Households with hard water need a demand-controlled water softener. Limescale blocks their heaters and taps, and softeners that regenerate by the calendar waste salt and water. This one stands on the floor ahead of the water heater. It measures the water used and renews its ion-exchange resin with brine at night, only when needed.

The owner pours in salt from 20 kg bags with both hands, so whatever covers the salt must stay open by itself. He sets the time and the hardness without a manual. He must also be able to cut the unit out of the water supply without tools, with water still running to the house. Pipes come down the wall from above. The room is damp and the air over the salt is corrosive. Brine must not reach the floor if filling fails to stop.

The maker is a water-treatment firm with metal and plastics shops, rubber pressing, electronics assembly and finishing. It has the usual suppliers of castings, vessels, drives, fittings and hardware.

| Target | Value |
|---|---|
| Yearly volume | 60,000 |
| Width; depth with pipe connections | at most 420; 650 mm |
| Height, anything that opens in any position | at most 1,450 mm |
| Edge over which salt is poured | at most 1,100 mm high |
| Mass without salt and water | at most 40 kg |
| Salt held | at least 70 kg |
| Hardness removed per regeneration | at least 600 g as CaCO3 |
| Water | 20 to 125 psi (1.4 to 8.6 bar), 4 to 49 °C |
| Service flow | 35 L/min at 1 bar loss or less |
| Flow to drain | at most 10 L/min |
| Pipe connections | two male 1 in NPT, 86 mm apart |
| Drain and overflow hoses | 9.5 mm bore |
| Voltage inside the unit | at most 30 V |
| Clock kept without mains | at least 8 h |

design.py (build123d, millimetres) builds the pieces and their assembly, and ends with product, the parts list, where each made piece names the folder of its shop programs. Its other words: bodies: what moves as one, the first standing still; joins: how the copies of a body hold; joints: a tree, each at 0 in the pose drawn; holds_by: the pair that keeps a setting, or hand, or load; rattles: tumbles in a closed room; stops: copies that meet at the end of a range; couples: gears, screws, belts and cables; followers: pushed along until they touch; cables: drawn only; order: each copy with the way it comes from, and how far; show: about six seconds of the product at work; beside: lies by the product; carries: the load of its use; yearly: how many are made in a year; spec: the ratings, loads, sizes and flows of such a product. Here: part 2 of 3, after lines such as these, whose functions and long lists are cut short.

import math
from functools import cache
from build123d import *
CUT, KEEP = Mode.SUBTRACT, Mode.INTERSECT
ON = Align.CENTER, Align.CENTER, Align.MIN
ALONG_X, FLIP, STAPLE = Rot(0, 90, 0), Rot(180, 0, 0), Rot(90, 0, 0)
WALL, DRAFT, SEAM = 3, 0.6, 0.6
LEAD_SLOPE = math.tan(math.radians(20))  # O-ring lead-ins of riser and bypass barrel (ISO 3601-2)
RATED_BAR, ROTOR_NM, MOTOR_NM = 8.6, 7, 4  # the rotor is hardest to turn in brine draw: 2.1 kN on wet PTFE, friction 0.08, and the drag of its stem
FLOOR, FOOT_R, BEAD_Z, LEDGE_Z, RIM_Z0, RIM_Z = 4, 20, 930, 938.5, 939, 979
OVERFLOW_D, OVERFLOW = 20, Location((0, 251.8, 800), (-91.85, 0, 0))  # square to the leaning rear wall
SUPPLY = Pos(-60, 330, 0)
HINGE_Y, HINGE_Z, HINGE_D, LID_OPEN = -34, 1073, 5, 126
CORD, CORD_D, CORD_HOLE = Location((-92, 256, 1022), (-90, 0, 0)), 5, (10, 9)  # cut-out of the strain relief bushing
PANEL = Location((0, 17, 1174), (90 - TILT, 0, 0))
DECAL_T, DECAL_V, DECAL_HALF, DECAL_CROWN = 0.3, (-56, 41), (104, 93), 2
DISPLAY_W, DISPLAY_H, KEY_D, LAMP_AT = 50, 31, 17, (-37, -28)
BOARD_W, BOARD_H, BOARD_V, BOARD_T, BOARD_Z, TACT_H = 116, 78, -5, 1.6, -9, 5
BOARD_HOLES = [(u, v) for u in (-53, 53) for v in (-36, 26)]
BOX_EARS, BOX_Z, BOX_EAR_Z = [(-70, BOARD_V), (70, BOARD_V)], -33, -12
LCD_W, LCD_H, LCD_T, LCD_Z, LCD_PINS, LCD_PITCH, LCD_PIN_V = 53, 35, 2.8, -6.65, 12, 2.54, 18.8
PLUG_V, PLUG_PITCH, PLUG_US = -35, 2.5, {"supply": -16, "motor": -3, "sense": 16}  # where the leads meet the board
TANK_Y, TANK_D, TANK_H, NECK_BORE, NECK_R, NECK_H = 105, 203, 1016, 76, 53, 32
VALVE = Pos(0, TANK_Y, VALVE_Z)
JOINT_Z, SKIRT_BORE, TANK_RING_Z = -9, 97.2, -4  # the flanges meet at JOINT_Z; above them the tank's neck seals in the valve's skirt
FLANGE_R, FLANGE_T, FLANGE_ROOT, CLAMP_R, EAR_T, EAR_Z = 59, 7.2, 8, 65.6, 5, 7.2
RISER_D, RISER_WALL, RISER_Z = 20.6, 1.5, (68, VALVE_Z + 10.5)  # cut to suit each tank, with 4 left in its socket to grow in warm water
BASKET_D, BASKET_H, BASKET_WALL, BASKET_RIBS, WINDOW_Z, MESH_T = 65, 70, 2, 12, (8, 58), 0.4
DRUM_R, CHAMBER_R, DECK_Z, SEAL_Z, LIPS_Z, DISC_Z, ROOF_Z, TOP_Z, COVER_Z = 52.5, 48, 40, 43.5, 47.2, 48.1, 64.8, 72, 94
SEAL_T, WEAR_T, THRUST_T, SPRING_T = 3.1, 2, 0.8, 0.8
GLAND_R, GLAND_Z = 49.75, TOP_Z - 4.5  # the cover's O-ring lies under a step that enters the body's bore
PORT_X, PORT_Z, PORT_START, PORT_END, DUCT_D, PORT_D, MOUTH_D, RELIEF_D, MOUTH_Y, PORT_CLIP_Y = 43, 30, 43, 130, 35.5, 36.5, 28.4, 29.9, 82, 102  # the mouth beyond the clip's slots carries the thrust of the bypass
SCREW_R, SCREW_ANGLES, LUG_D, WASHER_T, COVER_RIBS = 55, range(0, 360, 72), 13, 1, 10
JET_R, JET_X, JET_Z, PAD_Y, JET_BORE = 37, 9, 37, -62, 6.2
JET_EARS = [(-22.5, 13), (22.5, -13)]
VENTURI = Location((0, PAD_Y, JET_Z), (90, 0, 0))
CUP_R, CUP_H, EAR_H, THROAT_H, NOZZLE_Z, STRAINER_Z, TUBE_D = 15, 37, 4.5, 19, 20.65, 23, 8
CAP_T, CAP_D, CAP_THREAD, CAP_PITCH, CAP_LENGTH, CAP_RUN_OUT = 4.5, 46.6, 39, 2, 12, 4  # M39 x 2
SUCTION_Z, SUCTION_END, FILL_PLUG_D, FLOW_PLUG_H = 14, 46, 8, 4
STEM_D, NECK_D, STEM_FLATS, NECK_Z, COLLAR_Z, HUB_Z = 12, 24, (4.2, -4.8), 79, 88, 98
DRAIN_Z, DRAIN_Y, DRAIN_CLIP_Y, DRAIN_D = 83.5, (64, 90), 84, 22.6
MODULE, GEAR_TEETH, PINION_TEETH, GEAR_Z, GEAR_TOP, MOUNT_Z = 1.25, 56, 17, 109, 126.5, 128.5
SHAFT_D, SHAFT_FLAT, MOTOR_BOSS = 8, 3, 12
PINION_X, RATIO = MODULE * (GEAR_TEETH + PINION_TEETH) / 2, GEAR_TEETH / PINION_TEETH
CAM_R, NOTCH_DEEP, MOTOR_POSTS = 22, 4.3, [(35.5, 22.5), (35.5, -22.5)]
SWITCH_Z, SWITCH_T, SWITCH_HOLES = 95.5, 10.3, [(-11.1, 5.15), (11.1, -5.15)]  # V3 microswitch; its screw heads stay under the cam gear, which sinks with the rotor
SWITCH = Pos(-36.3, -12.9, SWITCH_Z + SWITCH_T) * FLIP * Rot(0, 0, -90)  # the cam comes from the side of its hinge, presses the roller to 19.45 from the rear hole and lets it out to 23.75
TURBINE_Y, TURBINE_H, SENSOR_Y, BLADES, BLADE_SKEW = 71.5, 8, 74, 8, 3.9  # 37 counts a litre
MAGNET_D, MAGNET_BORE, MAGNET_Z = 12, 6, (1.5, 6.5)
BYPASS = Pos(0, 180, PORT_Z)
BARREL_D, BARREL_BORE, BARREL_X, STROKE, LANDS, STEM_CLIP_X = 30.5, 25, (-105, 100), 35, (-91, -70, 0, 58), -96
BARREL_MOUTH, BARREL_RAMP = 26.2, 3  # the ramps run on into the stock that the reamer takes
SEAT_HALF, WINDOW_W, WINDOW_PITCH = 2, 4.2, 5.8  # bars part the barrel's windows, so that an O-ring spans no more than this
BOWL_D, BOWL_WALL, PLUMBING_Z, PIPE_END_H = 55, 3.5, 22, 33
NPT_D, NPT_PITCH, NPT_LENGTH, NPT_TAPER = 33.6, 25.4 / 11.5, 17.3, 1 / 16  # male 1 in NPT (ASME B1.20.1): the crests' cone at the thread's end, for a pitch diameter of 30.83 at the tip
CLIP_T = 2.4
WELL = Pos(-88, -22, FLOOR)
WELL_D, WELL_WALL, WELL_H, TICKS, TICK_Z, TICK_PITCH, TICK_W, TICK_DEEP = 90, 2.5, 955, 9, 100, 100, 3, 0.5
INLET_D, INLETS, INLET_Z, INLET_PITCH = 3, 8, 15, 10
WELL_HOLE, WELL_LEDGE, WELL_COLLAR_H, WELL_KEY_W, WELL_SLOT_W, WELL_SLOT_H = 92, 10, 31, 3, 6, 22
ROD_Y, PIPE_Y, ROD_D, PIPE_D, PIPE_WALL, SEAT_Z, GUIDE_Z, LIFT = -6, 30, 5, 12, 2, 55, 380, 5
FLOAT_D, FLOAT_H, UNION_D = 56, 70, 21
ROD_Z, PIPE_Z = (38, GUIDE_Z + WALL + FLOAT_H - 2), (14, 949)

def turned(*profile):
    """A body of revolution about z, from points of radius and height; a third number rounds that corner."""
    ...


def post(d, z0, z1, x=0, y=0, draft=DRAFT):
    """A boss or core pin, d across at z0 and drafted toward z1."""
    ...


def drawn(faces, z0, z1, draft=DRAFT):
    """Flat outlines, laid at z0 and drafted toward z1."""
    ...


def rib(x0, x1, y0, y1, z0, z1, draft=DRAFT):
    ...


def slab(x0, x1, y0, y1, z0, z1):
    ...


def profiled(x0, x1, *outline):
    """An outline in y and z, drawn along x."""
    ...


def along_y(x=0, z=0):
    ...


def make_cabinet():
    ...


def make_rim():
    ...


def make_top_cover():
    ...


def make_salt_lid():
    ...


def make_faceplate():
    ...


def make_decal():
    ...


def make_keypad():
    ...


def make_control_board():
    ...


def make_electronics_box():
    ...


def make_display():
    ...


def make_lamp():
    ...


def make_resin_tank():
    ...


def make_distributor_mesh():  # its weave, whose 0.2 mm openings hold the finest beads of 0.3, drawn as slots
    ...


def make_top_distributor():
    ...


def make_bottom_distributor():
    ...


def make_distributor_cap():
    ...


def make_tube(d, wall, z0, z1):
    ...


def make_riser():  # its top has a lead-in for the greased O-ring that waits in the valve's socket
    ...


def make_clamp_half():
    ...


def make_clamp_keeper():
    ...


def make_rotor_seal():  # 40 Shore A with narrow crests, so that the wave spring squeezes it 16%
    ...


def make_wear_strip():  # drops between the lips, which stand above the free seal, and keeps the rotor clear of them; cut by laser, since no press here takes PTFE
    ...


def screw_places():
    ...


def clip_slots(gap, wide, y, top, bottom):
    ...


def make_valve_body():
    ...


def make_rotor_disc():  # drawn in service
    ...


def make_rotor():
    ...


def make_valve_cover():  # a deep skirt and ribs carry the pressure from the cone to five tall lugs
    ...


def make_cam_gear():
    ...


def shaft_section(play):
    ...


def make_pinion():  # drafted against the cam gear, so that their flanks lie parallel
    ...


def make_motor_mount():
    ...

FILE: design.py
def make_gear_motor():
    with BuildPart() as motor:
        with BuildSketch():
            with Locations((15, 0)):
                RectangleRounded(76, 60, 8)
            with Locations(*[(x - PINION_X, y) for x, y in MOTOR_POSTS]):
                Circle(2, mode=CUT)
        extrude(amount=15)
        add([post(MOTOR_BOSS, 0, -3, draft=0), post(28, 0, -36, 36, 0, 0)])
        add([slab(35.75, 36.25, y - 1.5, y + 1.5, -41, -36) for y in (-9, 9)])  # terminals
        add(post(SHAFT_D + 0.06, -3, 10, draft=0), mode=CUT)
    return motor.part


def make_motor_shaft():
    return extrude(Pos(0, 0, -20) * shaft_section(0), 16.8) + post(SHAFT_D, -3.2, 9.9, draft=0)

def make_switch_body():
    with BuildPart() as body:
        with BuildSketch():
            RectangleRounded(27.8, 15.9, 1)
            with Locations(*SWITCH_HOLES):
                Circle(1.55, mode=CUT)
        extrude(amount=SWITCH_T)
        add([slab(-13, -10, 7.2, 9.2, z, z + 2.4) for z in (0, 7.9)])  # ears of the lever
        add([post(1.6, 1, 9.3, -11.5, 8.2, 0), along_y(6.3, 5.15) * post(4, 2, 9, draft=0)], mode=CUT)
        add([slab(-9.25, -8.75, -16, -7, 2.75, 7.55), *[slab(13, 21.9, y - 0.25, y + 0.25, 2.75, 7.55) for y in (4.5, -1.5)]])  # terminals
    return body.part


def make_switch_lever():
    with BuildPart() as lever:
        with Locations(Location((-11.5, 8.2, 5.15), (0, 0, 6.9))):
            add([post(1.4, -4, 4, draft=0), slab(0, 25, 0.4, 0.9, -2.2, 2.2), slab(23.5, 26.5, 0.4, 3.6, -2.2, 2.2), post(4.8, -1.6, 1.6, 25, 3.6, 0)])
        add(along_y(6.3, 5.15) * post(3, 6.8, 11, draft=0))  # plunger
    return lever.part


def barb(z0, z1, d):
    """Outline of a spigot with three barbs for a hose of bore d."""
    step = (z1 - z0) / 3
    return [p for i in range(3) for p in ((d / 2 + 0.6, z0 + i * step + 0.1), (d / 2 - 0.3, z0 + (i + 1) * step))]


def make_drain_adapter():
    clip, end = DRAIN_CLIP_Y - DRAIN_Y[0], DRAIN_Y[1] - DRAIN_Y[0]
    groove = lambda r, z, half: ((r, z - half - 0.1), (6, z - half), (6, z + half), (r, z + half + 0.1))
    return turned((3.3, 4), (7.85, 4.3), *groove(7.85, 8.7, 1.6), (7.85, 13), (8.5, 15.5), *groove(8.5, clip, 1.3), (8.5, end + 3), (4.7, end + 3.5), (4.7, end + 8.8), *barb(end + 9, end + 27, 9.5), (3.3, end + 27), (3, end + 2))


def make_flow_plug(d, bore):  # pressure narrows its bore
    return turned((bore / 2, FLOW_PLUG_H), (bore / 2, 1.5), (d / 2 - 2, 0), (d / 2, 0), (d / 2, FLOW_PLUG_H))


def make_drain_flow_plug():
    return make_flow_plug(16.2, 3)  # 7.6 L/min


def make_fill_flow_plug():
    return make_flow_plug(FILL_PLUG_D + 0.2, 1.5)  # 1.1 L/min from 1 bar; throat and nozzle, side by side ahead of it, take 0.3 bar


def make_clip(gap, tube, leg, catch):  # a staple with a barb on each leg
    inner, top = gap / 2, tube / 2
    with BuildPart() as clip:
        with BuildSketch():
            Polygon((0, top), (inner, top), (inner, 1 - catch), (inner - 0.8, -catch), (inner + 0.8, -catch - 4.5), (inner + leg, -catch - 4.5),
                    (inner + leg, top + 2), (inner + leg - 3, top + 5), (0, top + 5), align=None)
            mirror(about=Plane.YZ)
        extrude(amount=CLIP_T / 2, both=True)
    return clip.part


def make_port_clip():
    return make_clip(23.8, PORT_D - 1.6, 6, 4.8)


def make_drain_clip():
    return make_clip(12.2, DRAIN_D + 0.1, 4, 3.4)


def make_stem_clip():
    return make_clip(13.9, BARREL_D, 3, 14.4)


def suction_port():
    return Pos(0, 0, SUCTION_Z) * Rot(0, -90, 0)


def suction_bore():
    """The brine passage; the fill flow plug sits in its mouth."""
    seat = SUCTION_END - FLOW_PLUG_H
    return suction_port() * turned((0, JET_X), (1.5, JET_X), (1.6, 19), (2.6, 21), (2.8, seat), (FILL_PLUG_D / 2, seat), (FILL_PLUG_D / 2, SUCTION_END), (0, SUCTION_END))


def make_venturi_housing():
    r, thread = CAP_THREAD / 2, (CUP_H - CAP_LENGTH, CUP_H - CAP_RUN_OUT)
    with BuildPart() as housing:
        with BuildSketch(mode=Mode.PRIVATE) as ears:
            for ear in JET_EARS:
                SlotCenterPoint((0, 0), ear, 9)
        add(drawn(ears.sketch, 0, EAR_H))
        add(turned((0, 0), (r + 0.25, 0), (r, thread[0]), (r - 0.08, thread[1] - 1.2), (r - 1.3, thread[1]), (r - 1.35, CUP_H), (0, CUP_H)))
        add(post(2 * CUP_R, CUP_H, 4), mode=CUT)
        add([post(9.5, 4, THROAT_H, -JET_X), rib(-CUP_R - 1, -JET_X, -2.8, 2.8, 4, THROAT_H - 1)])
        add(suction_port() * post(PIPE_D, CUP_R + 1, SUCTION_END, draft=0))  # stem for a 12 mm push-in union
        for x in (-JET_X, JET_X):  # a spigot locates each port and holds its O-ring in the recess round it
            add(post(11, 0, 1.55, x, draft=0), mode=CUT)
            add(post(JET_BORE - 0.2, 1.55, -3, x))
        with Locations((-JET_X, 0)):  # diffuser, throat, mixing cone and the nozzle's seat
            add(turned((0, -3), (1.9, -3), (0.8, 9), (0.8, 11), (3, 12), (3, THROAT_H), (0, THROAT_H)), mode=CUT)
        add([post(3.4, -3, 4, JET_X), suction_bore(), rib(-r - 1, -CUP_R - 2, -3.5, 3.5, 0, SUCTION_Z - 4.5)], mode=CUT)
        add([post(4, 0, EAR_H, x, y, 0) for x, y in JET_EARS], mode=CUT)
    return housing.part


def make_nozzle():
    seat = STRAINER_Z - NOZZLE_Z
    with BuildPart() as nozzle:
        add(turned((0, -7.6), (1.2, -7.6), (2.2, -4.6), (2.92, -4.6), (2.92, 0), (4.5, 0), (4.5, seat), (3.04, seat), (3.02, seat + 2), (0, seat + 2)))
        add(slab(-5.1, 0, -4, 4, 0, seat))  # lies against the cup's wall, so that the cap can't twist it on its gasket
        add(turned((0, -7.6), (0.5, -7.6), (0.5, -6.6), (1.3, -4.6), (1.6, seat + 2), (0, seat + 2)), mode=CUT)
    return nozzle.part


def make_strainer():  # the cap presses it on the nozzle, and that on its gasket; its mesh drawn as slots
    top = CUP_H - STRAINER_Z
    with BuildPart() as strainer:
        add(turned((3, 0), (4.5, 0), (4.5, top), (0, top), (0, top - 1.5), (3, top - 1.5)))
        with Locations((0, 0, top / 2)), PolarLocations(0, 6, angular_range=180):
            Box(10, 0.8, top - 5, mode=CUT)
    return strainer.part


def make_venturi_cap(tapped=True):  # its thread and the housing's are cut on the lathe, for want of an unscrewing core
    core = CAP_THREAD / 2 - 0.54 * CAP_PITCH
    with BuildPart() as cap:
        add(post(CAP_D, -CAP_LENGTH, CAP_T))
        with PolarLocations(0, 3, angular_range=180):  # ribs stiffen it and give the fingers a grip
            add(rib(-CAP_D / 2 - 2.5, CAP_D / 2 + 2.5, -1.5, 1.5, -CAP_LENGTH, CAP_T + 4))
        add(turned((0, 0), (core, 0), (core + 0.12, -CAP_LENGTH), (0, -CAP_LENGTH)), mode=CUT)
        add(make_tube(2 * CUP_R + 4, 2.65, 0, 1.5), mode=CUT)  # O-ring groove
        if tapped:
            add(post(CAP_THREAD, -CAP_LENGTH, -CAP_RUN_OUT, draft=0), mode=CUT)
    return cap.part


def make_union(d, first, second, length):  # each end drawn as a tight bore
    a, b, middle = first / 2 - 0.02, second / 2 - 0.02, length / 2
    return turned((a, 0), (d / 2, 0), (d / 2, length), (b, length), (b, middle + 1), (3, middle + 1), (3, middle - 1), (a, middle - 1))


def blade_shadow():
    """The room under a blade."""
    return profiled(7, 12.5, (-BLADE_SKEW / 2, 0), (BLADE_SKEW / 2 + 0.6, 0), (BLADE_SKEW / 2 + 0.6, TURBINE_H), (BLADE_SKEW / 2, TURBINE_H)).split(Plane((12.5, 0, 0), z_dir=(-TURBINE_H, 0, -0.1)))


def make_magnet():
    return make_tube(MAGNET_D, (MAGNET_D - MAGNET_BORE) / 2, *MAGNET_Z)


def make_turbine():  # moulded round its magnet
    with BuildPart() as turbine:
        add(post(15.5, 0, TURBINE_H))
        blade = Solid.extrude(Pos(9.7, -BLADE_SKEW / 2) * Face.make_rect(5.6, 1.2), (-0.1, BLADE_SKEW, TURBINE_H))
        root = blade_shadow() & post(16, TURBINE_H, 0)
        with PolarLocations(0, BLADES):
            add([blade, root])
        add([post(2.35, TURBINE_H, 0), make_magnet()], mode=CUT)
        with PolarLocations((MAGNET_D + MAGNET_BORE) / 4, 3):  # the mould holds the magnet here
            add([post(2, 0, MAGNET_Z[0]), post(2, TURBINE_H, MAGNET_Z[1])], mode=CUT)
    return turbine.part


def make_turbine_pin():
    return turned((0, -1), (3.5, -1), (3.5, 0), (1, 0), (1, 16), (0, 16))


def support_notch():
    return slab(-1.1, 1.1, -15, -12, 0, 3)


def make_turbine_support():  # shut in by the bypass
    r, high = MOUTH_D / 2 - 0.1, 5.7
    with BuildPart() as support:
        add(turned((12.2, 0), (r, 0), (r - 0.06, high), (12.3, high)))
        with PolarLocations(0, 3):
            add(rib(2, 13, -0.9, 0.9, 0, high))
        add([post(5.5, 0, high + 1.2), post(5.5, 0, -2.2)])
        add([post(1.95, -2.2, 5.2, draft=0), support_notch()], mode=CUT)  # the pin bottoms here, which leaves the turbine its end float
    return support.part


def make_flow_sensor():
    r = PORT_D / 2 - 0.68
    with BuildPart() as sensor:
        with BuildSketch():
            Circle(r + 1.5)
            with Locations((0, -r - 4)):
                Rectangle(12, 10)
            Circle(r, mode=CUT)
            split(bisect_by=Plane.XZ.offset(-4.5), keep=Keep.TOP)
        extrude(amount=4, both=True)
    return sensor.part


def spigot_bore(s):
    """Opens into the barrel, between two bars, only beyond the place where a land seals in bypass."""
    shut = ALONG_X * post(BARREL_D, 0, s * (STROKE + SEAT_HALF), draft=0)
    bars = [rib(-12, 12, z - 0.8, z + 0.8, 0.5, -BARREL_D / 2 - 1) for z in (-WINDOW_PITCH / 2, WINDOW_PITCH / 2)]
    return along_y(s * PORT_X) * (post(19.2, MOUTH_Y + 6 - BYPASS.position.Y, 0, draft=0.52) - bars) - shut


def bowl_windows(s):
    """Four slots, whose round ends lead an O-ring back into the bore."""
    with BuildSketch() as slots:
        for y in (k * WINDOW_PITCH for k in (-1.5, -0.5, 0.5, 1.5)):
            start, end = PORT_X - BOWL_D / 2 + BOWL_WALL + 0.3 + abs(y) / 4, STROKE - SEAT_HALF
            with Locations((s * (start + end) / 2, y)):
                SlotOverall(end - start, WINDOW_W)
    return drawn(slots.sketch, BARREL_D / 2 + 1, 0)


def make_bypass_body(reamed=True):  # reamed, since the shop's long cores need draft
    tip, clip = MOUTH_Y + 6 - BYPASS.position.Y, PORT_CLIP_Y - BYPASS.position.Y
    r, neck, (x0, x1) = MOUTH_D / 2 - 0.15, RELIEF_D / 2 - 0.15, BARREL_X
    groove = lambda r, z, half: ((r, z - half - 0.1), (11.85, z - half), (11.85, z + half), (r, z + half + 0.1))
    with BuildPart() as body:
        add(ALONG_X * turned((0, x0), (12, x0), (BARREL_D / 2, x0 + 0.2), (BARREL_D / 2, x1 - 0.2), (12, x1), (0, x1)))
        for s in (-1, 1):
            add(along_y(s * PORT_X) * turned((0, tip), (r - 0.8, tip), (r, tip + 1), *groove(r, tip + 5, 2), (r, clip - 5), (neck, clip - 3), *groove(neck, clip, 1.3),
                                             (neck, clip + 10), (11.7, clip + 12), (11.7, 0), (0, 0)))
            add(post(BOWL_D + 0.5, 0, PLUMBING_Z, s * PORT_X))
        add(slab(-PORT_X, PORT_X, -48, -25, -1.3, 1.3))
        for s in (-1, 1):  # the bowl under each pipe end opens into the barrel only short of the place where a land seals in bypass
            shut = ALONG_X * post(BARREL_D, 0, s * 80, draft=0) + along_y(s * PORT_X) * post(23.4, -40, 0, draft=0) - bowl_windows(s)
            add([spigot_bore(s), post(BOWL_D - 2 * BOWL_WALL, PLUMBING_Z, BOWL_WALL, s * PORT_X) - shut], mode=CUT)
        add(ALONG_X * (post(BARREL_BORE, x0, x1, draft=0) if reamed else rough_bore(x0) + rough_bore(x1)), mode=CUT)
        add([ALONG_X * lead_in(), ALONG_X * far_mouth()], mode=CUT)
        with Locations(Rot(0, 0, 90)):
            add(clip_slots(13.8, 23, -STEM_CLIP_X, 15, -15), mode=CUT)
    return body.part

def make_pipe_end():  # spun into its bowl after the lathe has cut its thread
    r, tip, lip = NPT_D / 2, (NPT_D - NPT_LENGTH * NPT_TAPER) / 2, BOWL_D / 2 - BOWL_WALL - 0.1
    with BuildPart() as end:
        with BuildSketch(mode=Mode.PRIVATE) as hexagon:  # for the welder's driver and the plumber's spanner
            RegularPolygon(BOWL_D / 2 + 0.1, 6, major_radius=False)
        add(drawn(hexagon.sketch, 0, 5))
        add(turned((0, -2), (lip - 0.1, -2), (lip, 0), (BOWL_D / 2 - 0.5, 0), (BOWL_D / 2 - 0.5, 4.3), (r + 0.05, 12), (r, PIPE_END_H - NPT_LENGTH),
                   (tip + NPT_TAPER, PIPE_END_H - 2), (tip - 2, PIPE_END_H), (0, PIPE_END_H)))
        add(turned((0, -2), (lip - 2, -2), (lip - 2.1, 3), (12.5, 10), (12.15, PIPE_END_H), (0, PIPE_END_H)), mode=CUT)
    return end.part


def lead_in():
    """Lets the stem's O-rings pass the clip's slots unsqueezed, then ramps them into the bore."""
    r, start = BARREL_MOUTH / 2, STEM_CLIP_X + 1.7
    return turned((0, BARREL_X[0]), (r + 0.1, BARREL_X[0]), (r, start), (r - BARREL_RAMP * LEAD_SLOPE, start + BARREL_RAMP), (0, start + BARREL_RAMP))


def far_mouth():
    """The same ramp, as a chamfer where the reamer leaves the barrel."""
    r, end = BARREL_MOUTH / 2, BARREL_X[1]
    return turned((0, end), (r, end), (r - BARREL_RAMP * LEAD_SLOPE, end - BARREL_RAMP), (0, end - BARREL_RAMP))


def rough_bore(end):
    return post(BARREL_BORE - 0.4, end, sum(BARREL_X) / 2, draft=0.52)


def make_bypass_stem():  # its O-rings are squeezed 15% and run in silicone grease
    collar, r = BARREL_X[0] - STROKE, BARREL_BORE / 2 - 0.15
    grip = collar - 22
    with BuildPart() as stem:
        add(slab(grip, LANDS[-1], -5, 5, -1.2, 1.2))
        for x0, x1, high in ((grip, LANDS[-1], 6), (STEM_CLIP_X + CLIP_T / 2, LANDS[0] - 2, 10)):  # flanges, and heels that meet the clip before the first O-ring reaches the ramp
            add([rib(x0, x1, y - 1.2, y + 1.2, 0, s * high) for s in (-1, 1) for y in (-4.8, 4.8)])
        land = ALONG_X * turned((0, -3), (r, -3), (r, -1.3), (10.8, -1.2), (10.8, 1.2), (r, 1.3), (r, 3), (0, 3))
        land &= rib(-2.4, 2.4, -13, 13, 0, 13, 1) + rib(-2.4, 2.4, -13, 13, 0, -13, 1)
        with Locations(*[(x, 0) for x in LANDS]):
            add(land)
        add(Pos(collar, 0) * ALONG_X * turned((0, 0.6), (BARREL_D / 2, 0), (BARREL_D / 2, -2), (0, -2.6)))
        with BuildSketch(mode=Mode.PRIVATE) as handle:
            with Locations((grip - 5, 0)):
                RectangleRounded(14, 64, 6)
        with BuildSketch(mode=Mode.PRIVATE) as pocket:
            offset(handle.sketch, -2.5)
        for s in (-1, 1):
            add(drawn(handle.sketch, 0, 7 * s))
            add(drawn(pocket.sketch, 7 * s, 1.2 * s), mode=CUT)
    return stem.part


def make_brine_well():
    r = WELL_D / 2
    with BuildPart() as well:
        add(make_tube(WELL_D, WELL_WALL, 0, WELL_H))
        add([slab(-20, 20, -r - 1, TICK_DEEP - r, z - TICK_W / 2, z + TICK_W / 2) for z in range(TICK_Z, TICK_Z + TICKS * TICK_PITCH, TICK_PITCH)], mode=CUT)  # salt level scale
        add([along_y(0, INLET_Z + i * INLET_PITCH) * post(INLET_D, -r - 1, -r + 5, draft=0) for i in range(INLETS)], mode=CUT)
        with BuildSketch(Plane.XZ.offset(r - 5)):  # slot for the rim's key
            SlotCenterPoint((0, WELL_H), (0, WELL_H - WELL_SLOT_H), WELL_SLOT_W)
        extrude(amount=6, mode=CUT)
    return well.part


def cap_windows():
    return [Rot(0, 0, a) * rib(-4.5, 4.5, WELL_HOLE / 2 - 0.3, WELL_HOLE / 2 + 1.7, 2.2, -WELL_LEDGE - 1) for a in (0, 120, 240)]


def make_well_cap():  # holds the brine valve down; three hooks snap under the rim's ledge and let go at a pull
    r, z = WELL_HOLE / 2 - 0.3, -WELL_LEDGE
    hook = profiled(-5, 5, (r - 2, 0), (r, 0), (r + 0.1, z + 0.05), (r + 0.8, z - 0.35), (r + 0.8, z - 1), (r - 0.5, z - 4.5), (r - 1.6, z - 4.5)) & rib(-4, 4, 40, 50, 0, z - 5)
    with BuildPart() as cap:
        add(post(WELL_HOLE + 8, 0, 2.2))
        add(rib(-20, 20, -11, -9, 2.2, 15))  # grip
        add([rib(s * (UNION_D / 2 + 0.6), s * (UNION_D / 2 + 2.6), PIPE_Y - 5, PIPE_Y + 5, 0, -16, 1.5) for s in (-1, 1)])  # keep the union under the tube's hole
        add([post(TUBE_D + 2, 0, 2.2, 0, PIPE_Y, 0), *cap_windows()], mode=CUT)
        with PolarLocations(0, 3):
            add(hook)
    return cap.part


def gallery(d):
    with BuildSketch() as outline:
        SlotCenterPoint((0, (ROD_Y + PIPE_Y) / 2), (0, ROD_Y), d)
        with Locations((0, PIPE_Y + 48)):
            Rectangle(40, 80, mode=CUT)
    return outline.sketch


def make_brine_foot():
    with BuildPart() as foot:
        Cylinder(WELL_D / 2 - WELL_WALL - 2, 2.5, align=ON)
        add(drawn(gallery(11.8) & Face.make_rect(20, 2 * PIPE_Y + 10), 2.5, 4))
    return foot.part


def make_brine_valve():
    with BuildPart() as body:
        add(drawn(gallery(17), 2.5, 13))
        add([post(17, 2.5, 28, 0, PIPE_Y), post(25.5, 2.5, SEAT_Z, 0, ROD_Y)])
        add(drawn(gallery(12), 2.5, 10.5) + [post(20.5, 2.5, 10.5, 0, ROD_Y)], mode=CUT)
        add([post(PIPE_D + 0.3, 28, PIPE_Z[0], 0, PIPE_Y), post(8, 10, PIPE_Z[0], 0, PIPE_Y, 0)], mode=CUT)
        add(Pos(0, ROD_Y) * turned((0, 10), (3.5, 10), (3.5, 12), (5.5, 14), (9.6, 14), (10, SEAT_Z), (0, SEAT_Z)), mode=CUT)  # seat of the air check ball
    return body.part


def make_brine_seat():
    return turned((4, 0), (7.9, 0), (8, -2), (9.9, -2), (9.9, 0), (12.2, 0), (12.2, 2.5), (4, 2.5))


def make_poppet():
    return turned((0, -2), (5, -2), (7, 10), (7, 12), (ROD_D / 2 - 0.2, 12), (ROD_D / 2 - 0.2, 0), (0, 0))


def make_float_rod():
    return make_tube(ROD_D, 0, *ROD_Z)


def make_brine_pipe():
    return make_tube(PIPE_D, PIPE_WALL, *PIPE_Z)


def make_float_guide():
    reach = WELL_D / 2 - WELL_WALL - 2
    with BuildPart() as guide:
        with BuildSketch():
            SlotOverall(2 * reach, 10)
            SlotOverall(2 * reach, 10, rotation=90)
        extrude(amount=WALL)
        add(post(17, WALL, -WALL, 0, PIPE_Y))
        add([post(PIPE_D + 0.1, WALL, -WALL, 0, PIPE_Y, 0), post(ROD_D + 0.6, WALL, 0, 0, ROD_Y, 0)], mode=CUT)
    return guide.part


def make_float():  # a bell that traps air
    roof = FLOAT_H - 2
    with BuildPart() as bell:
        add(post(FLOAT_D, 0, FLOAT_H, draft=1))
        add(post(FLOAT_D - 4, 0, roof, draft=1), mode=CUT)
        add(post(9, roof, roof - 13))
        add(post(ROD_D + 0.2, roof - 13, roof), mode=CUT)
    return bell.part


def elbow_bores():
    return post(9, -14, 13), along_y(0, 11) * post(7, 34, 0)


def make_overflow_elbow():  # for 9.5 mm hose
    with BuildPart() as elbow:
        add(turned((0, -14), (6.5, -14), (8.3, -7), (8, -6.5), (8, 2), (11, 2.2), (11, 4.3), (6.5, 4.6), (6.5, 15), (0, 16)))
        add(along_y(0, 11) * turned((0, 0), (5, 0), (5, 16), *barb(16, 34, 10), (0, 34)))
        add(list(elbow_bores()), mode=CUT)
    return elbow.part


def make_grommet():
    waist, grip = OVERFLOW_D / 2 + 0.2, FLOOR - 0.3
    return turned((7.8, 2), (12.5, 2), (12.5, 0), (waist, 0), (waist, -grip), (11.2, -grip), (9.6, -FLOOR - 2), (7.8, -FLOOR - 2))


def make_power_supply():
    with BuildPart() as supply:
        Box(45, 70, 30, align=ON)
        fillet(supply.edges(), 4)
        add([slab(x - 0.75, x + 0.75, 12, 18.3, 30, 46) for x in (-6.35, 6.35)])  # NEMA 1-15 blades
    return supply.part


def make_strain_relief():  # its two halves and their ridges
    r = CORD_HOLE[0] / 2
    with BuildPart() as bushing:
        add(turned((0, 0), (r - 0.1, 0), (r - 0.1, -2.1), (r + 0.5, -2.1), (r - 0.9, -8.4), (0, -8.4)))
        Box(20, CORD_HOLE[1] - 0.2, 20, mode=KEEP)
        add(post(13, 0, 5.6, draft=0) & slab(-7, 7, -CORD_HOLE[1] / 2 - 1.2, CORD_HOLE[1] / 2 + 1.2, 0, 6))
        add(post(CORD_D, -8.4, 5.6, draft=0), mode=CUT)
    return bushing.part


def make_wave_spring():  # holds the rotor on its seal against 100 N of lift; flat end turns spread its load; the five waved turns as one
    high, crest = TOP_Z - ROOF_Z - THRUST_T, SPRING_T - 0.05
    wave = lambda r: Edge.make_spline([(r * math.cos(a), r * math.sin(a), crest + 0.45 * (1 + math.cos(3 * a))) for a in (math.radians(10 * i) for i in range(36))], periodic=True)
    turns = Solid.extrude(Face.make_surface_from_curves(wave(12.7), wave(17.4)), (0, 0, 5 * SPRING_T))
    return turns + [make_tube(35, 4.9, z, z + SPRING_T) for z in (0, high - SPRING_T)]


def make_o_ring(bore, cord):
    return Solid.make_torus((bore + cord) / 2, cord / 2)


def make_screw(d, length):
    with BuildPart() as screw:
        add(turned((0, -length), (0.1 * d, -length), (d / 2, 0.8 * d - length), (d / 2, 0), (0.95 * d, 0), (0.95 * d, 0.45 * d), (0.6 * d, 0.8 * d), (0, 0.8 * d)))
        with Locations((0, 0, 0.8 * d)), PolarLocations(0, 2, angular_range=180):
            Box(d, d / 5, d, mode=CUT)
    return screw.part


OUTLET_AXIS, DRAIN = VALVE * along_y(-PORT_X, PORT_Z), VALVE * along_y(0, DRAIN_Z) * Pos(0, 0, DRAIN_Y[0])
JET, MOTOR, BOARD = VALVE * VENTURI, VALVE * Pos(PINION_X, 0, MOUNT_Z + WALL), PANEL * Pos(0, 0, BOARD_Z - BOARD_T)

if __name__ == "__main__":
    clamp, keeper, port_clip, mesh = make_clamp_half(), make_clamp_keeper(), make_port_clip(), make_distributor_mesh()
    baskets = Pos(0, TANK_Y, RISER_Z[0] + 12.5) * FLIP, VALVE * Pos(0, 0, -BASKET_H)
    assembly = Compound(children=[
        Pos() * make_cabinet(),  # Cabinet-1
        Pos() * make_rim(),  # Rim-1
        Pos() * make_top_cover(),  # Top cover-1
        Pos() * make_salt_lid(),  # Salt lid-1
        PANEL * make_faceplate(),  # Faceplate-1
        PANEL * Pos(0, 0, -DECAL_T) * make_decal(),  # Decal-1
        PANEL * make_keypad(),  # Keypad-1
        BOARD * make_control_board(),  # Control board-1
        *[PANEL * Pos(u, 0, BOARD_Z) * slab(-2, 2, -15, 15, 0, 3.2) for u in (2 - LCD_W / 2, LCD_W / 2 - 2)],  # Display pad
        PANEL * Pos(0, 0, LCD_Z) * make_display(),  # Display-1
        PANEL * Pos(*LAMP_AT, BOARD_Z + 1.5) * make_lamp(),  # Status lamp-1
        *[BOARD * Pos(u, v) * FLIP * make_screw(2.9, 9.5) for u, v in BOARD_HOLES],  # Board screw
        PANEL * make_electronics_box(),  # Electronics box-1
        *[PANEL * Pos(u, v, BOX_EAR_Z - 2) * FLIP * make_screw(2.9, 9.5) for u, v in BOX_EARS],  # Box screw
        Pos(0, TANK_Y, FLOOR) * make_resin_tank(),  # Resin tank-1
        Pos(0, TANK_Y) * make_riser(),  # Riser-1
        baskets[0] * make_bottom_distributor(),  # Bottom distributor-1
        Pos(0, TANK_Y, FLOOR + 4) * make_distributor_cap(),  # Distributor cap-1
        baskets[1] * make_top_distributor(),  # Top distributor-1
        *[place * mesh for place in baskets],  # Distributor mesh
        VALVE * Pos(0, 0, TANK_RING_Z) * make_o_ring(91, 3.5),  # Tank O-ring-1
        VALVE * Pos(0, 0, 4) * make_o_ring(20, 3),  # Riser O-ring-1
        *[VALVE * Rot(0, 0, a) * Pos(0, 0, JOINT_Z) * clamp for a in (0, 180)],  # Clamp half
        *[VALVE * Rot(0, 0, a) * Pos(CLAMP_R + 0.4, 0, JOINT_Z) * ALONG_X * keeper for a in (0, 180)],  # Clamp keeper
        VALVE * make_valve_body(),  # Valve body-1
        VALVE * Pos(0, 0, SEAL_Z) * make_rotor_seal(),  # Rotor seal-1
        VALVE * Pos(0, 0, DISC_Z - WEAR_T) * make_wear_strip(),  # Wear strip-1
        VALVE * make_rotor_disc(),  # Rotor disc-1
        VALVE * make_rotor(),  # Rotor-1
        VALVE * make_tube(35, 5.25, ROOF_Z, ROOF_Z + THRUST_T),  # Thrust washer-1
        VALVE * Pos(0, 0, ROOF_Z + THRUST_T) * make_wave_spring(),  # Wave spring-1
        VALVE * Pos(0, 0, TOP_Z + 2.3) * make_o_ring(23.4, 3),  # Lower stem O-ring-1
        VALVE * Pos(0, 0, DRAIN_Z + 7.8) * make_o_ring(11.5, 2.5),  # Upper stem O-ring-1
        VALVE * Pos(0, 0, GLAND_Z - 1.8) * make_o_ring(95, 2.5),  # Cover O-ring-1
        VALVE * make_valve_cover(),  # Valve cover-1
        *[VALVE * Pos(x, y, COVER_Z) * make_tube(15, 4.85, 0, WASHER_T) for x, y in screw_places()],  # Cover washer
        *[VALVE * Pos(x, y, COVER_Z + WASHER_T) * make_screw(4.8, 50) for x, y in screw_places()],  # Cover screw
        VALVE * SWITCH * make_switch_body(),  # Position switch-1
        VALVE * SWITCH * make_switch_lever(),  # Switch lever-1
        *[VALVE * SWITCH * Pos(x, y) * FLIP * make_screw(2.9, 19) for x, y in SWITCH_HOLES],  # Switch screw
        VALVE * make_cam_gear(),  # Cam gear-1
        VALVE * Pos(PINION_X, 0) * make_pinion(),  # Pinion-1
        VALVE * make_motor_mount(),  # Motor mount-1
        MOTOR * make_gear_motor(),  # Gear motor-1
        MOTOR * make_motor_shaft(),  # Motor shaft-1
        *[VALVE * Pos(x, y, MOUNT_Z + WALL + 15) * make_screw(3.5, 32) for x, y in MOTOR_POSTS],  # Motor screw
        DRAIN * make_drain_flow_plug(),  # Drain flow plug-1
        DRAIN * make_drain_adapter(),  # Drain adapter-1
        DRAIN * Pos(0, 0, 8.65) * make_o_ring(11.5, 2.5),  # Drain O-ring-1
        VALVE * Pos(0, DRAIN_CLIP_Y, DRAIN_Z) * STAPLE * make_drain_clip(),  # Drain clip-1
        JET * make_venturi_housing(),  # Venturi housing-1
        *[JET * Pos(x, 0, 0.78) * make_o_ring(6, 2) for x in (-JET_X, JET_X)],  # Venturi O-ring
        JET * Pos(-JET_X, 0, (THROAT_H + NOZZLE_Z) / 2) * make_tube(9, 1.5, -1, 1),  # Nozzle gasket-1
        JET * Pos(-JET_X, 0, NOZZLE_Z) * make_nozzle(),  # Nozzle-1
        JET * Pos(-JET_X, 0, STRAINER_Z) * make_strainer(),  # Nozzle strainer-1
        JET * suction_port() * Pos(0, 0, SUCTION_END - FLOW_PLUG_H) * make_fill_flow_plug(),  # Fill flow plug-1
        JET * Pos(0, 0, CUP_H + 0.75) * make_o_ring(2 * CUP_R, 2),  # Cap O-ring-1
        JET * Pos(0, 0, CUP_H) * make_venturi_cap(),  # Venturi cap-1
        *[JET * Pos(x, y, EAR_H) * make_screw(3.5, 19) for x, y in JET_EARS],  # Venturi screw
        JET * suction_port() * Pos(0, 0, SUCTION_END - 19) * make_union(UNION_D, PIPE_D, TUBE_D, 40),  # Venturi union-1
        OUTLET_AXIS * Pos(0, 0, TURBINE_Y) * make_turbine(),  # Turbine-1
        OUTLET_AXIS * Pos(0, 0, TURBINE_Y) * make_magnet(),  # Magnet-1
        OUTLET_AXIS * Pos(0, 0, TURBINE_Y - 0.3) * make_turbine_pin(),  # Turbine pin-1
        OUTLET_AXIS * Pos(0, 0, MOUTH_Y) * make_turbine_support(),  # Turbine support-1
        OUTLET_AXIS * Pos(0, 0, SENSOR_Y) * make_flow_sensor(),  # Flow sensor-1
        VALVE * BYPASS * make_bypass_body(),  # Bypass body-1
        *[VALVE * BYPASS * Pos(x, 0, PLUMBING_Z) * make_pipe_end() for x in (-PORT_X, PORT_X)],  # Pipe end
        VALVE * BYPASS * Rot(90, 0, 0) * make_bypass_stem(),  # Bypass stem-1
        *[VALVE * BYPASS * Pos(x, 0) * ALONG_X * make_o_ring(21.4, 2) for x in LANDS],  # Bypass O-ring
        VALVE * BYPASS * Pos(STEM_CLIP_X, 0) * Rot(0, 0, 90) * STAPLE * make_stem_clip(),  # Stem clip-1
        *[VALVE * along_y(x, PORT_Z) * Pos(0, 0, MOUTH_Y + 11) * make_o_ring(23.1, 3) for x in (-PORT_X, PORT_X)],  # Port O-ring
        *[VALVE * Pos(x, PORT_CLIP_Y, PORT_Z) * STAPLE * port_clip for x in (-PORT_X, PORT_X)],  # Port clip
        WELL * make_brine_well(),  # Brine well-1
        WELL * Pos(0, 0, RIM_Z - FLOOR) * make_well_cap(),  # Well cap-1
        WELL * make_brine_foot(),  # Brine foot-1
        WELL * make_brine_valve(),  # Brine valve-1
        WELL * Pos(0, ROD_Y, 18.9) * Sphere(7),  # Air check ball-1
        WELL * Pos(0, ROD_Y, SEAT_Z) * make_brine_seat(),  # Brine seat-1
        WELL * Pos(0, ROD_Y, ROD_Z[0]) * make_poppet(),  # Poppet-1
        WELL * Pos(0, ROD_Y) * make_float_rod(),  # Float rod-1
        WELL * Pos(0, PIPE_Y) * make_brine_pipe(),  # Brine pipe-1
        WELL * Pos(0, PIPE_Y, PIPE_Z[1] - 19) * make_union(UNION_D, PIPE_D, TUBE_D, 40),  # Brine union-1

        WELL * Pos(0, 0, GUIDE_Z) * make_float_guide(),  # Float guide-1
        WELL * Pos(0, ROD_Y, GUIDE_Z + WALL) * make_float(),  # Float-1
        OVERFLOW * make_grommet(),  # Grommet-1
        OVERFLOW * make_overflow_elbow(),  # Overflow elbow-1
        CORD * make_strain_relief(),  # Strain relief-1
        SUPPLY * make_power_supply(),  # Power supply-1
    ])


def spot(place, x=0, y=0, z=0):
    return [round(v, 2) for v in (place * Pos(x, y, z)).position]


def way(place, x=0, y=0, z=1):
    return [round(v, 4) for v in (place * Pos(x, y, z)).position - place.position]


def copies(name, count):
    return [f"{name}-{i + 1}" for i in range(count)]


def put(names, way=(0, 0, 1), travel=60):
    return {"put": [n if n[-1].isdigit() or n[0] == "@" else n + "-1" for n in names.split(", ")], "from": list(way), "travel": travel}


def group(name, *steps):
    return {"group": name, "steps": list(steps)}


def lead(d, *points, finish="black rubber"):
    return {"d": d, "finish": finish, "through": [["frame", list(at), list(along)] for at, along in points]}


UP, DOWN, RIGHT, LEFT, BACK, FRONT = (0, 0, 1), (0, 0, -1), (1, 0, 0), (-1, 0, 0), (0, 1, 0), (0, -1, 0)
OUT, IN = way(PANEL), way(PANEL, z=-1)
GREY, PALE, BLACK, WHITE = "#858585 plastic", "#d2d2d2 plastic", "black plastic", "white plastic"
FILLED = "PP-GF30"
MADE = {
    "Cabinet": ("HDPE", GREY), "Rim": ("PP", PALE), "Top cover": ("ABS", GREY), "Salt lid": ("ABS", GREY), "Faceplate": ("ABS", GREY),
    "Decal": ("PET", "#c8c8c8 plastic"), "Keypad": ("silicone", "#8f8f8f plastic"), "Control board": ("FR4", "green plastic"), "Electronics box": ("ABS", BLACK),
    "Riser": ("PP", WHITE), "Bottom distributor": ("PP", WHITE), "Distributor cap": ("PP", WHITE), "Top distributor": ("PP", WHITE),
    "Clamp half": ("PA6-GF30", BLACK), "Clamp keeper": ("acetal (POM)", BLACK), "Valve body": (FILLED, BLACK), "Rotor seal": ("rubber EPDM", "black rubber"),
    "Wear strip": ("PTFE", WHITE), "Rotor disc": ("PPS-GF40", BLACK), "Rotor": ("PPS-GF40", BLACK), "Valve cover": (FILLED, BLACK), "Cam gear": ("PA6-GF30", BLACK), "Pinion": ("PPS-GF40", BLACK),
    "Motor mount": ("acetal (POM)", BLACK), "Drain flow plug": ("rubber EPDM", "black rubber"), "Drain adapter": ("PP", WHITE), "Drain clip": ("acetal (POM)", WHITE),
    "Venturi housing": (FILLED, BLACK), "Nozzle": ("acetal (POM)", "red plastic"), "Fill flow plug": ("rubber EPDM", "black rubber"), "Venturi cap": (FILLED, BLACK),
    "Turbine": ("PP", WHITE), "Turbine support": ("acetal (POM)", WHITE), "Bypass body": (FILLED, BLACK), "Pipe end": (FILLED, BLACK), "Bypass stem": (FILLED, BLACK),
    "Stem clip": ("acetal (POM)", WHITE), "Port clip": ("acetal (POM)", WHITE), "Brine well": ("HDPE", WHITE), "Brine foot": ("PP", WHITE), "Brine valve": ("PP", WHITE),
    "Brine seat": ("PP", WHITE), "Poppet": ("rubber EPDM", "black rubber"), "Float rod": ("PP", WHITE), "Brine pipe": ("PP", WHITE), "Float guide": ("PP", WHITE),
    "Float": ("PP", WHITE), "Well cap": ("PP", WHITE), "Grommet": ("rubber EPDM", "black rubber"), "Overflow elbow": ("PP", WHITE),
}
O_RINGS = {"Tank": "91x3.5", "Riser": "20x3", "Lower stem": "23.4x3", "Upper stem": "11.5x2.5", "Cover": "95x2.5", "Drain": "11.5x2.5", "Venturi": "6x2",
           "Cap": "30x2", "Bypass": "21.4x2", "Port": "23.1x3"}
MOTOR_NAME, SWITCH_NAME = f"flat gear motor 24 V DC 3 W, 2 rpm, {MOTOR_NM} N m, D shaft 8 mm", "lever microswitch V3, roller lever 25 mm, gold contacts, 0.1 A 30 V"
UNION = {"bought": "push-in reducing union for drinking water, 12 to 8 mm tube, 10 bar", "material": "acetal (POM)", "finish": WHITE, "grams": 14}
THREADS = {name: {"threads": [{"male": male, "d": CAP_THREAD, "pitch": CAP_PITCH, "from": [0, 0, top - CAP_RUN_OUT], "to": [0, 0, top - CAP_LENGTH]}]}
           for name, male, top in (("Venturi housing", True, CUP_H), ("Venturi cap", False, 0))}
SUPPLY_IN, HOUSE_OUT = (spot(VALVE * BYPASS, s * PORT_X, 0, PLUMBING_Z + PIPE_END_H - 3) for s in (1, -1))


def plug(name, pin):
    return spot(BOARD, PLUG_US[name] + pin * PLUG_PITCH, PLUG_V, -8), IN


product = {
    "name": "Demand-controlled water softener",
    "yearly": 60000,
    "pieces": {
        **{name: {"folder": name.lower().replace(" ", "_"), "material": material, "finish": finish, **THREADS.get(name, {})} for name, (material, finish) in MADE.items()},
        **{f"{name} O-ring": {"bought": f"ORING {size}", "material": "rubber EPDM"} for name, size in O_RINGS.items()},
        "Display": {"bought": "segment LCD glass 53 x 35, 12 pins at 2.54", "material": "glass", "finish": "#505050 plastic", "grams": 13},
        "Status lamp": {"bought": "LED 3", "finish": "#707070 plastic"},
        "Board screw": {"bought": "TAPPING 2.9x9.5", "material": "stainless steel 304"},
        "Box screw": {"bought": "TAPPING 2.9x9.5", "material": "stainless steel 304"},
        "Cover screw": {"bought": "TAPPING 4.8x50", "material": "stainless steel 304"},
        "Cover washer": {"bought": "large washer ISO7093 M5, 15 x 1, stainless", "material": "stainless steel 304", "finish": "stainless steel", "grams": 1.2},
        "Switch screw": {"bought": "TAPPING 2.9x19", "material": "stainless steel 304"},
        "Motor screw": {"bought": "TAPPING 3.5x32", "material": "stainless steel 304"},
        "Venturi screw": {"bought": "TAPPING 3.5x19", "material": "stainless steel 304"},
        "Resin tank": {"bought": "wound fibreglass tank 8 x 40 in, 10 bar, with its charge of cation resin", "material": "fibreglass", "finish": BLACK, "grams": 21000},  # the beads of 0.3 to 1.2 mm, poured in after the riser, are left undrawn
        "Thrust washer": {"bought": "PTFE thrust washer 24.5 x 35 x 0.8", "material": "PTFE", "finish": WHITE, "grams": 0.9},
        "Wave spring": {"bought": "crest-to-crest wave spring with shim ends 25 x 35, 5 turns of 0.8, 3.5 waves, free height 9.1, 520 N at 6.4", "material": "stainless spring steel 301", "finish": "stainless steel", "grams": 20},
        "Distributor mesh": {"bought": "sleeve of woven PP filter mesh, 0.2 mm openings, 65 x 57", "material": "PP", "finish": WHITE, "grams": 2},
        "Nozzle strainer": {"bought": "thimble strainer 9 x 14, 0.3 mm mesh", "material": "PP", "finish": WHITE, "grams": 0.4},
        "Position switch": {"bought": SWITCH_NAME, "material": "pbt", "finish": BLACK, "grams": 6.1},
        "Switch lever": {"bought": SWITCH_NAME, "material": "stainless steel 304", "finish": "stainless steel", "grams": 0.8},
        "Gear motor": {"bought": MOTOR_NAME, "material": "steel", "finish": "zinc steel", "grams": 210},
        "Motor shaft": {"bought": MOTOR_NAME, "material": "steel", "finish": "steel", "grams": 10},
        "Magnet": {"bought": "ferrite ring magnet 12 x 6 x 5, magnetised across", "material": "ferrite", "finish": "#404040 plastic", "grams": 2.1},  # it doesn't rust, and gives 2.7 mT at the sensor
        "Turbine pin": {"bought": "knurled pin 2 x 16, head 7", "material": "stainless steel 316", "finish": "stainless steel", "grams": 0.7},
        "Flow sensor": {"bought": "Hall latch 5 V, 1 mT, in a pipe clip", "material": "PA6", "finish": BLACK, "grams": 4},
        "Air check ball": {"bought": "hollow PP ball 14", "material": "PP", "finish": WHITE, "grams": 0.8, "rattles": True},  # it floats, and sinks onto its seat when the brine is gone
        "Nozzle gasket": {"bought": "flat rubber washer 6 x 9 x 2", "material": "rubber EPDM", "finish": "black rubber", "grams": 0.1},
        "Venturi union": UNION,
        "Brine union": UNION,
        "Display pad": {"bought": "self-adhesive foam strip 4 x 30 x 3.2", "material": "foam", "finish": "black rubber", "grams": 0.05},
        "Strain relief": {"bought": "strain relief bushing, hole 10 x 9, round cord 5", "material": "PA6", "finish": BLACK, "grams": 0.8},
        "Power supply": {"bought": "plug-in power supply 120 V to 24 V DC, 0.5 A, 12 W", "material": "PC", "finish": BLACK, "grams": 110},
    },
    "bodies": {
        "frame": ["Cabinet-1"],
        "lid": ["Salt lid-1"],
        "pinion": ["Pinion-1", "Motor shaft-1"],
        "rotor": ["Rotor-1", "Rotor disc-1", "Cam gear-1", "Upper stem O-ring-1"],  # the O-ring is a running seal and may lag behind the stem
        "lever": ["Switch lever-1"],
        "turbine": ["Turbine-1", "Magnet-1"],
        "stem": ["Bypass stem-1", *copies("Bypass O-ring", len(LANDS))],
        "float": ["Float-1", "Float rod-1", "Poppet-1"],
    },
    "joins": [
        ["Rim-1", "Cabinet-1", "snap"], ["Top cover-1", "Rim-1", "snap"], ["Faceplate-1", "Top cover-1", "snap"], ["Salt lid-1", "Top cover-1", "snap"],
        ["Decal-1", "Faceplate-1", "glue"], *[[pad, "Control board-1", "glue"] for pad in copies("Display pad", 2)],
        ["Display-1", "Control board-1", "solder"], ["Status lamp-1", "Control board-1", "solder"],
        ["Resin tank-1", "Cabinet-1", "rests"], ["Brine well-1", "Cabinet-1", "rests"], ["Distributor cap-1", "Resin tank-1", "rests"],  # the riser stands on the tank's floor, under the resin
        ["Riser-1", "Bottom distributor-1", "weld"], ["Distributor cap-1", "Bottom distributor-1", "weld"],
        ["Distributor mesh-1", "Bottom distributor-1", "weld"], ["Distributor mesh-2", "Top distributor-1", "weld"], ["Turbine-1", "Magnet-1", "overmould"], ["Well cap-1", "Rim-1", "snap"],
        *[[keeper, half, "snap"] for keeper in copies("Clamp keeper", 2) for half in copies("Clamp half", 2)],
        ["Rotor-1", "Rotor disc-1", "weld"],  # by ultrasound; the energy directors of all welds are left undrawn
        ["Drain clip-1", "Drain adapter-1", "snap"], ["Fill flow plug-1", "Venturi housing-1", "press"], ["Nozzle strainer-1", "Nozzle-1", "press"],
        ["Turbine pin-1", "Turbine support-1", "press"], ["Flow sensor-1", "Valve body-1", "snap"],
        *[[clip, "Bypass body-1", "snap"] for clip in copies("Port clip", 2)], ["Stem clip-1", "Bypass body-1", "snap"], *[[end, "Bypass body-1", "weld"] for end in copies("Pipe end", 2)],
        ["Venturi union-1", "Venturi housing-1", "press"], ["Brine union-1", "Brine pipe-1", "press"],  # pushed on by hand: a toothed collet grips each and an O-ring seals it
        ["Brine valve-1", "Brine foot-1", "weld"], ["Brine seat-1", "Brine valve-1", "weld"], ["Brine pipe-1", "Brine valve-1", "weld"],
        ["Float guide-1", "Brine pipe-1", "weld"], ["Poppet-1", "Float rod-1", "press"], ["Float-1", "Float rod-1", "weld"], ["Overflow elbow-1", "Grommet-1", "press"],
        ["Grommet-1", "Cabinet-1", "snap"], ["Strain relief-1", "Top cover-1", "snap"],
    ],
    "joints": [
        {"name": "lid", "type": "hinge", "on": "frame", "moves": "lid", "at": [0, HINGE_Y, HINGE_Z], "axis": LEFT, "range": [0, LID_OPEN], "holds_by": "hand"},
        {"name": "motor", "type": "hinge", "on": "frame", "moves": "pinion", "at": spot(MOTOR), "axis": UP, "holds_by": ["Gear motor-1", "Motor shaft-1"]},  # no brake: the drag of its gears and of the rotor's seal holds it
        {"name": "rotor", "type": "hinge", "on": "frame", "moves": "rotor", "at": spot(VALVE, z=HUB_Z), "axis": DOWN},  # one way only; the controller counts the cam's notches, its program left out
        {"name": "switch", "type": "hinge", "on": "frame", "moves": "lever", "at": spot(VALVE * SWITCH, -11.5, 8.2, 5.15), "axis": UP, "range": [0, 6.8]},
        {"name": "turbine", "type": "hinge", "on": "frame", "moves": "turbine", "at": spot(OUTLET_AXIS, z=TURBINE_Y), "axis": BACK, "holds_by": "load"},
        {"name": "bypass", "type": "slide", "on": "frame", "moves": "stem", "at": spot(VALVE * BYPASS), "axis": RIGHT, "range": [0, STROKE], "holds_by": ["Bypass O-ring-2", "Bypass body-1"]},  # all four rings hold it; it can also turn, to no effect
        {"name": "float", "type": "slide", "on": "frame", "moves": "float", "at": spot(WELL, 0, ROD_Y, GUIDE_Z), "axis": UP, "range": [0, LIFT], "holds_by": "load"},  # it can also turn, to no effect
    ],
    "stops": [
        {"joint": "lid", "at": 0, "between": ["Salt lid-1", "Rim-1"]}, {"joint": "lid", "at": LID_OPEN, "between": ["Salt lid-1", "Faceplate-1"]},
        {"joint": "bypass", "at": 0, "between": ["Bypass stem-1", "Stem clip-1"]}, {"joint": "bypass", "at": STROKE, "between": ["Bypass stem-1", "Bypass body-1"]},
        {"joint": "float", "at": 0, "between": ["Float-1", "Float guide-1"]}, {"joint": "float", "at": LIFT, "between": ["Poppet-1", "Brine seat-1"]},
    ],
    "couples": [{"follows": "rotor", "drive": "motor", "ratio": 1 / RATIO, "between": ["Cam gear-1", "Pinion-1"]}],
    "followers": [{"joint": "switch", "between": ["Switch lever-1", "Cam gear-1"], "toward": -1}],
    "cables": [  # the brine tube, the two-core cord and the sensor's three wires each as one solid lead; drain and overflow hoses left to the plumber
        lead(TUBE_D, *[(spot(JET * suction_port(), z=SUCTION_END + z), LEFT) for z in (12, 21)], ((-93.4, 23.8, 1045.7), (-0.64, -0.32, -0.7)), ((-100.7, 12.5, 1020), (0.18, -0.38, -0.91)),
             *[(spot(WELL, 0, PIPE_Y, z), DOWN) for z in (RIM_Z - FLOOR, PIPE_Z[1] + 10)], finish=WHITE),  # it bows out, since PE tube of this size bends to R 30
        lead(CORD_D, plug("supply", 0.5), ((-100, 130, 1125), BACK), (spot(CORD, z=-15), BACK), (spot(CORD, z=12), BACK), ((-80, 305, 950), DOWN), ((-60, 275, 120), DOWN), (spot(SUPPLY, 0, -35, 15), BACK)),
        *[lead(1.5, plug("motor", pin), ((85, 70, 1110), DOWN), (spot(MOTOR, 36, y, -40), UP)) for pin, y in ((0, -9), (2, 9))],
        *[lead(1.5, plug("sense", pin), ((-72, 75, 1135), BACK), (spot(VALVE * SWITCH, *at, 5.15), along)) for pin, at, along in ((0, (21, -1.5), FRONT), (5, (-9, -15), RIGHT))],
        lead(3, plug("sense", 3), ((-80, 70, 1125), BACK), (spot(OUTLET_AXIS, 0, -26, SENSOR_Y), DOWN)),
    ],
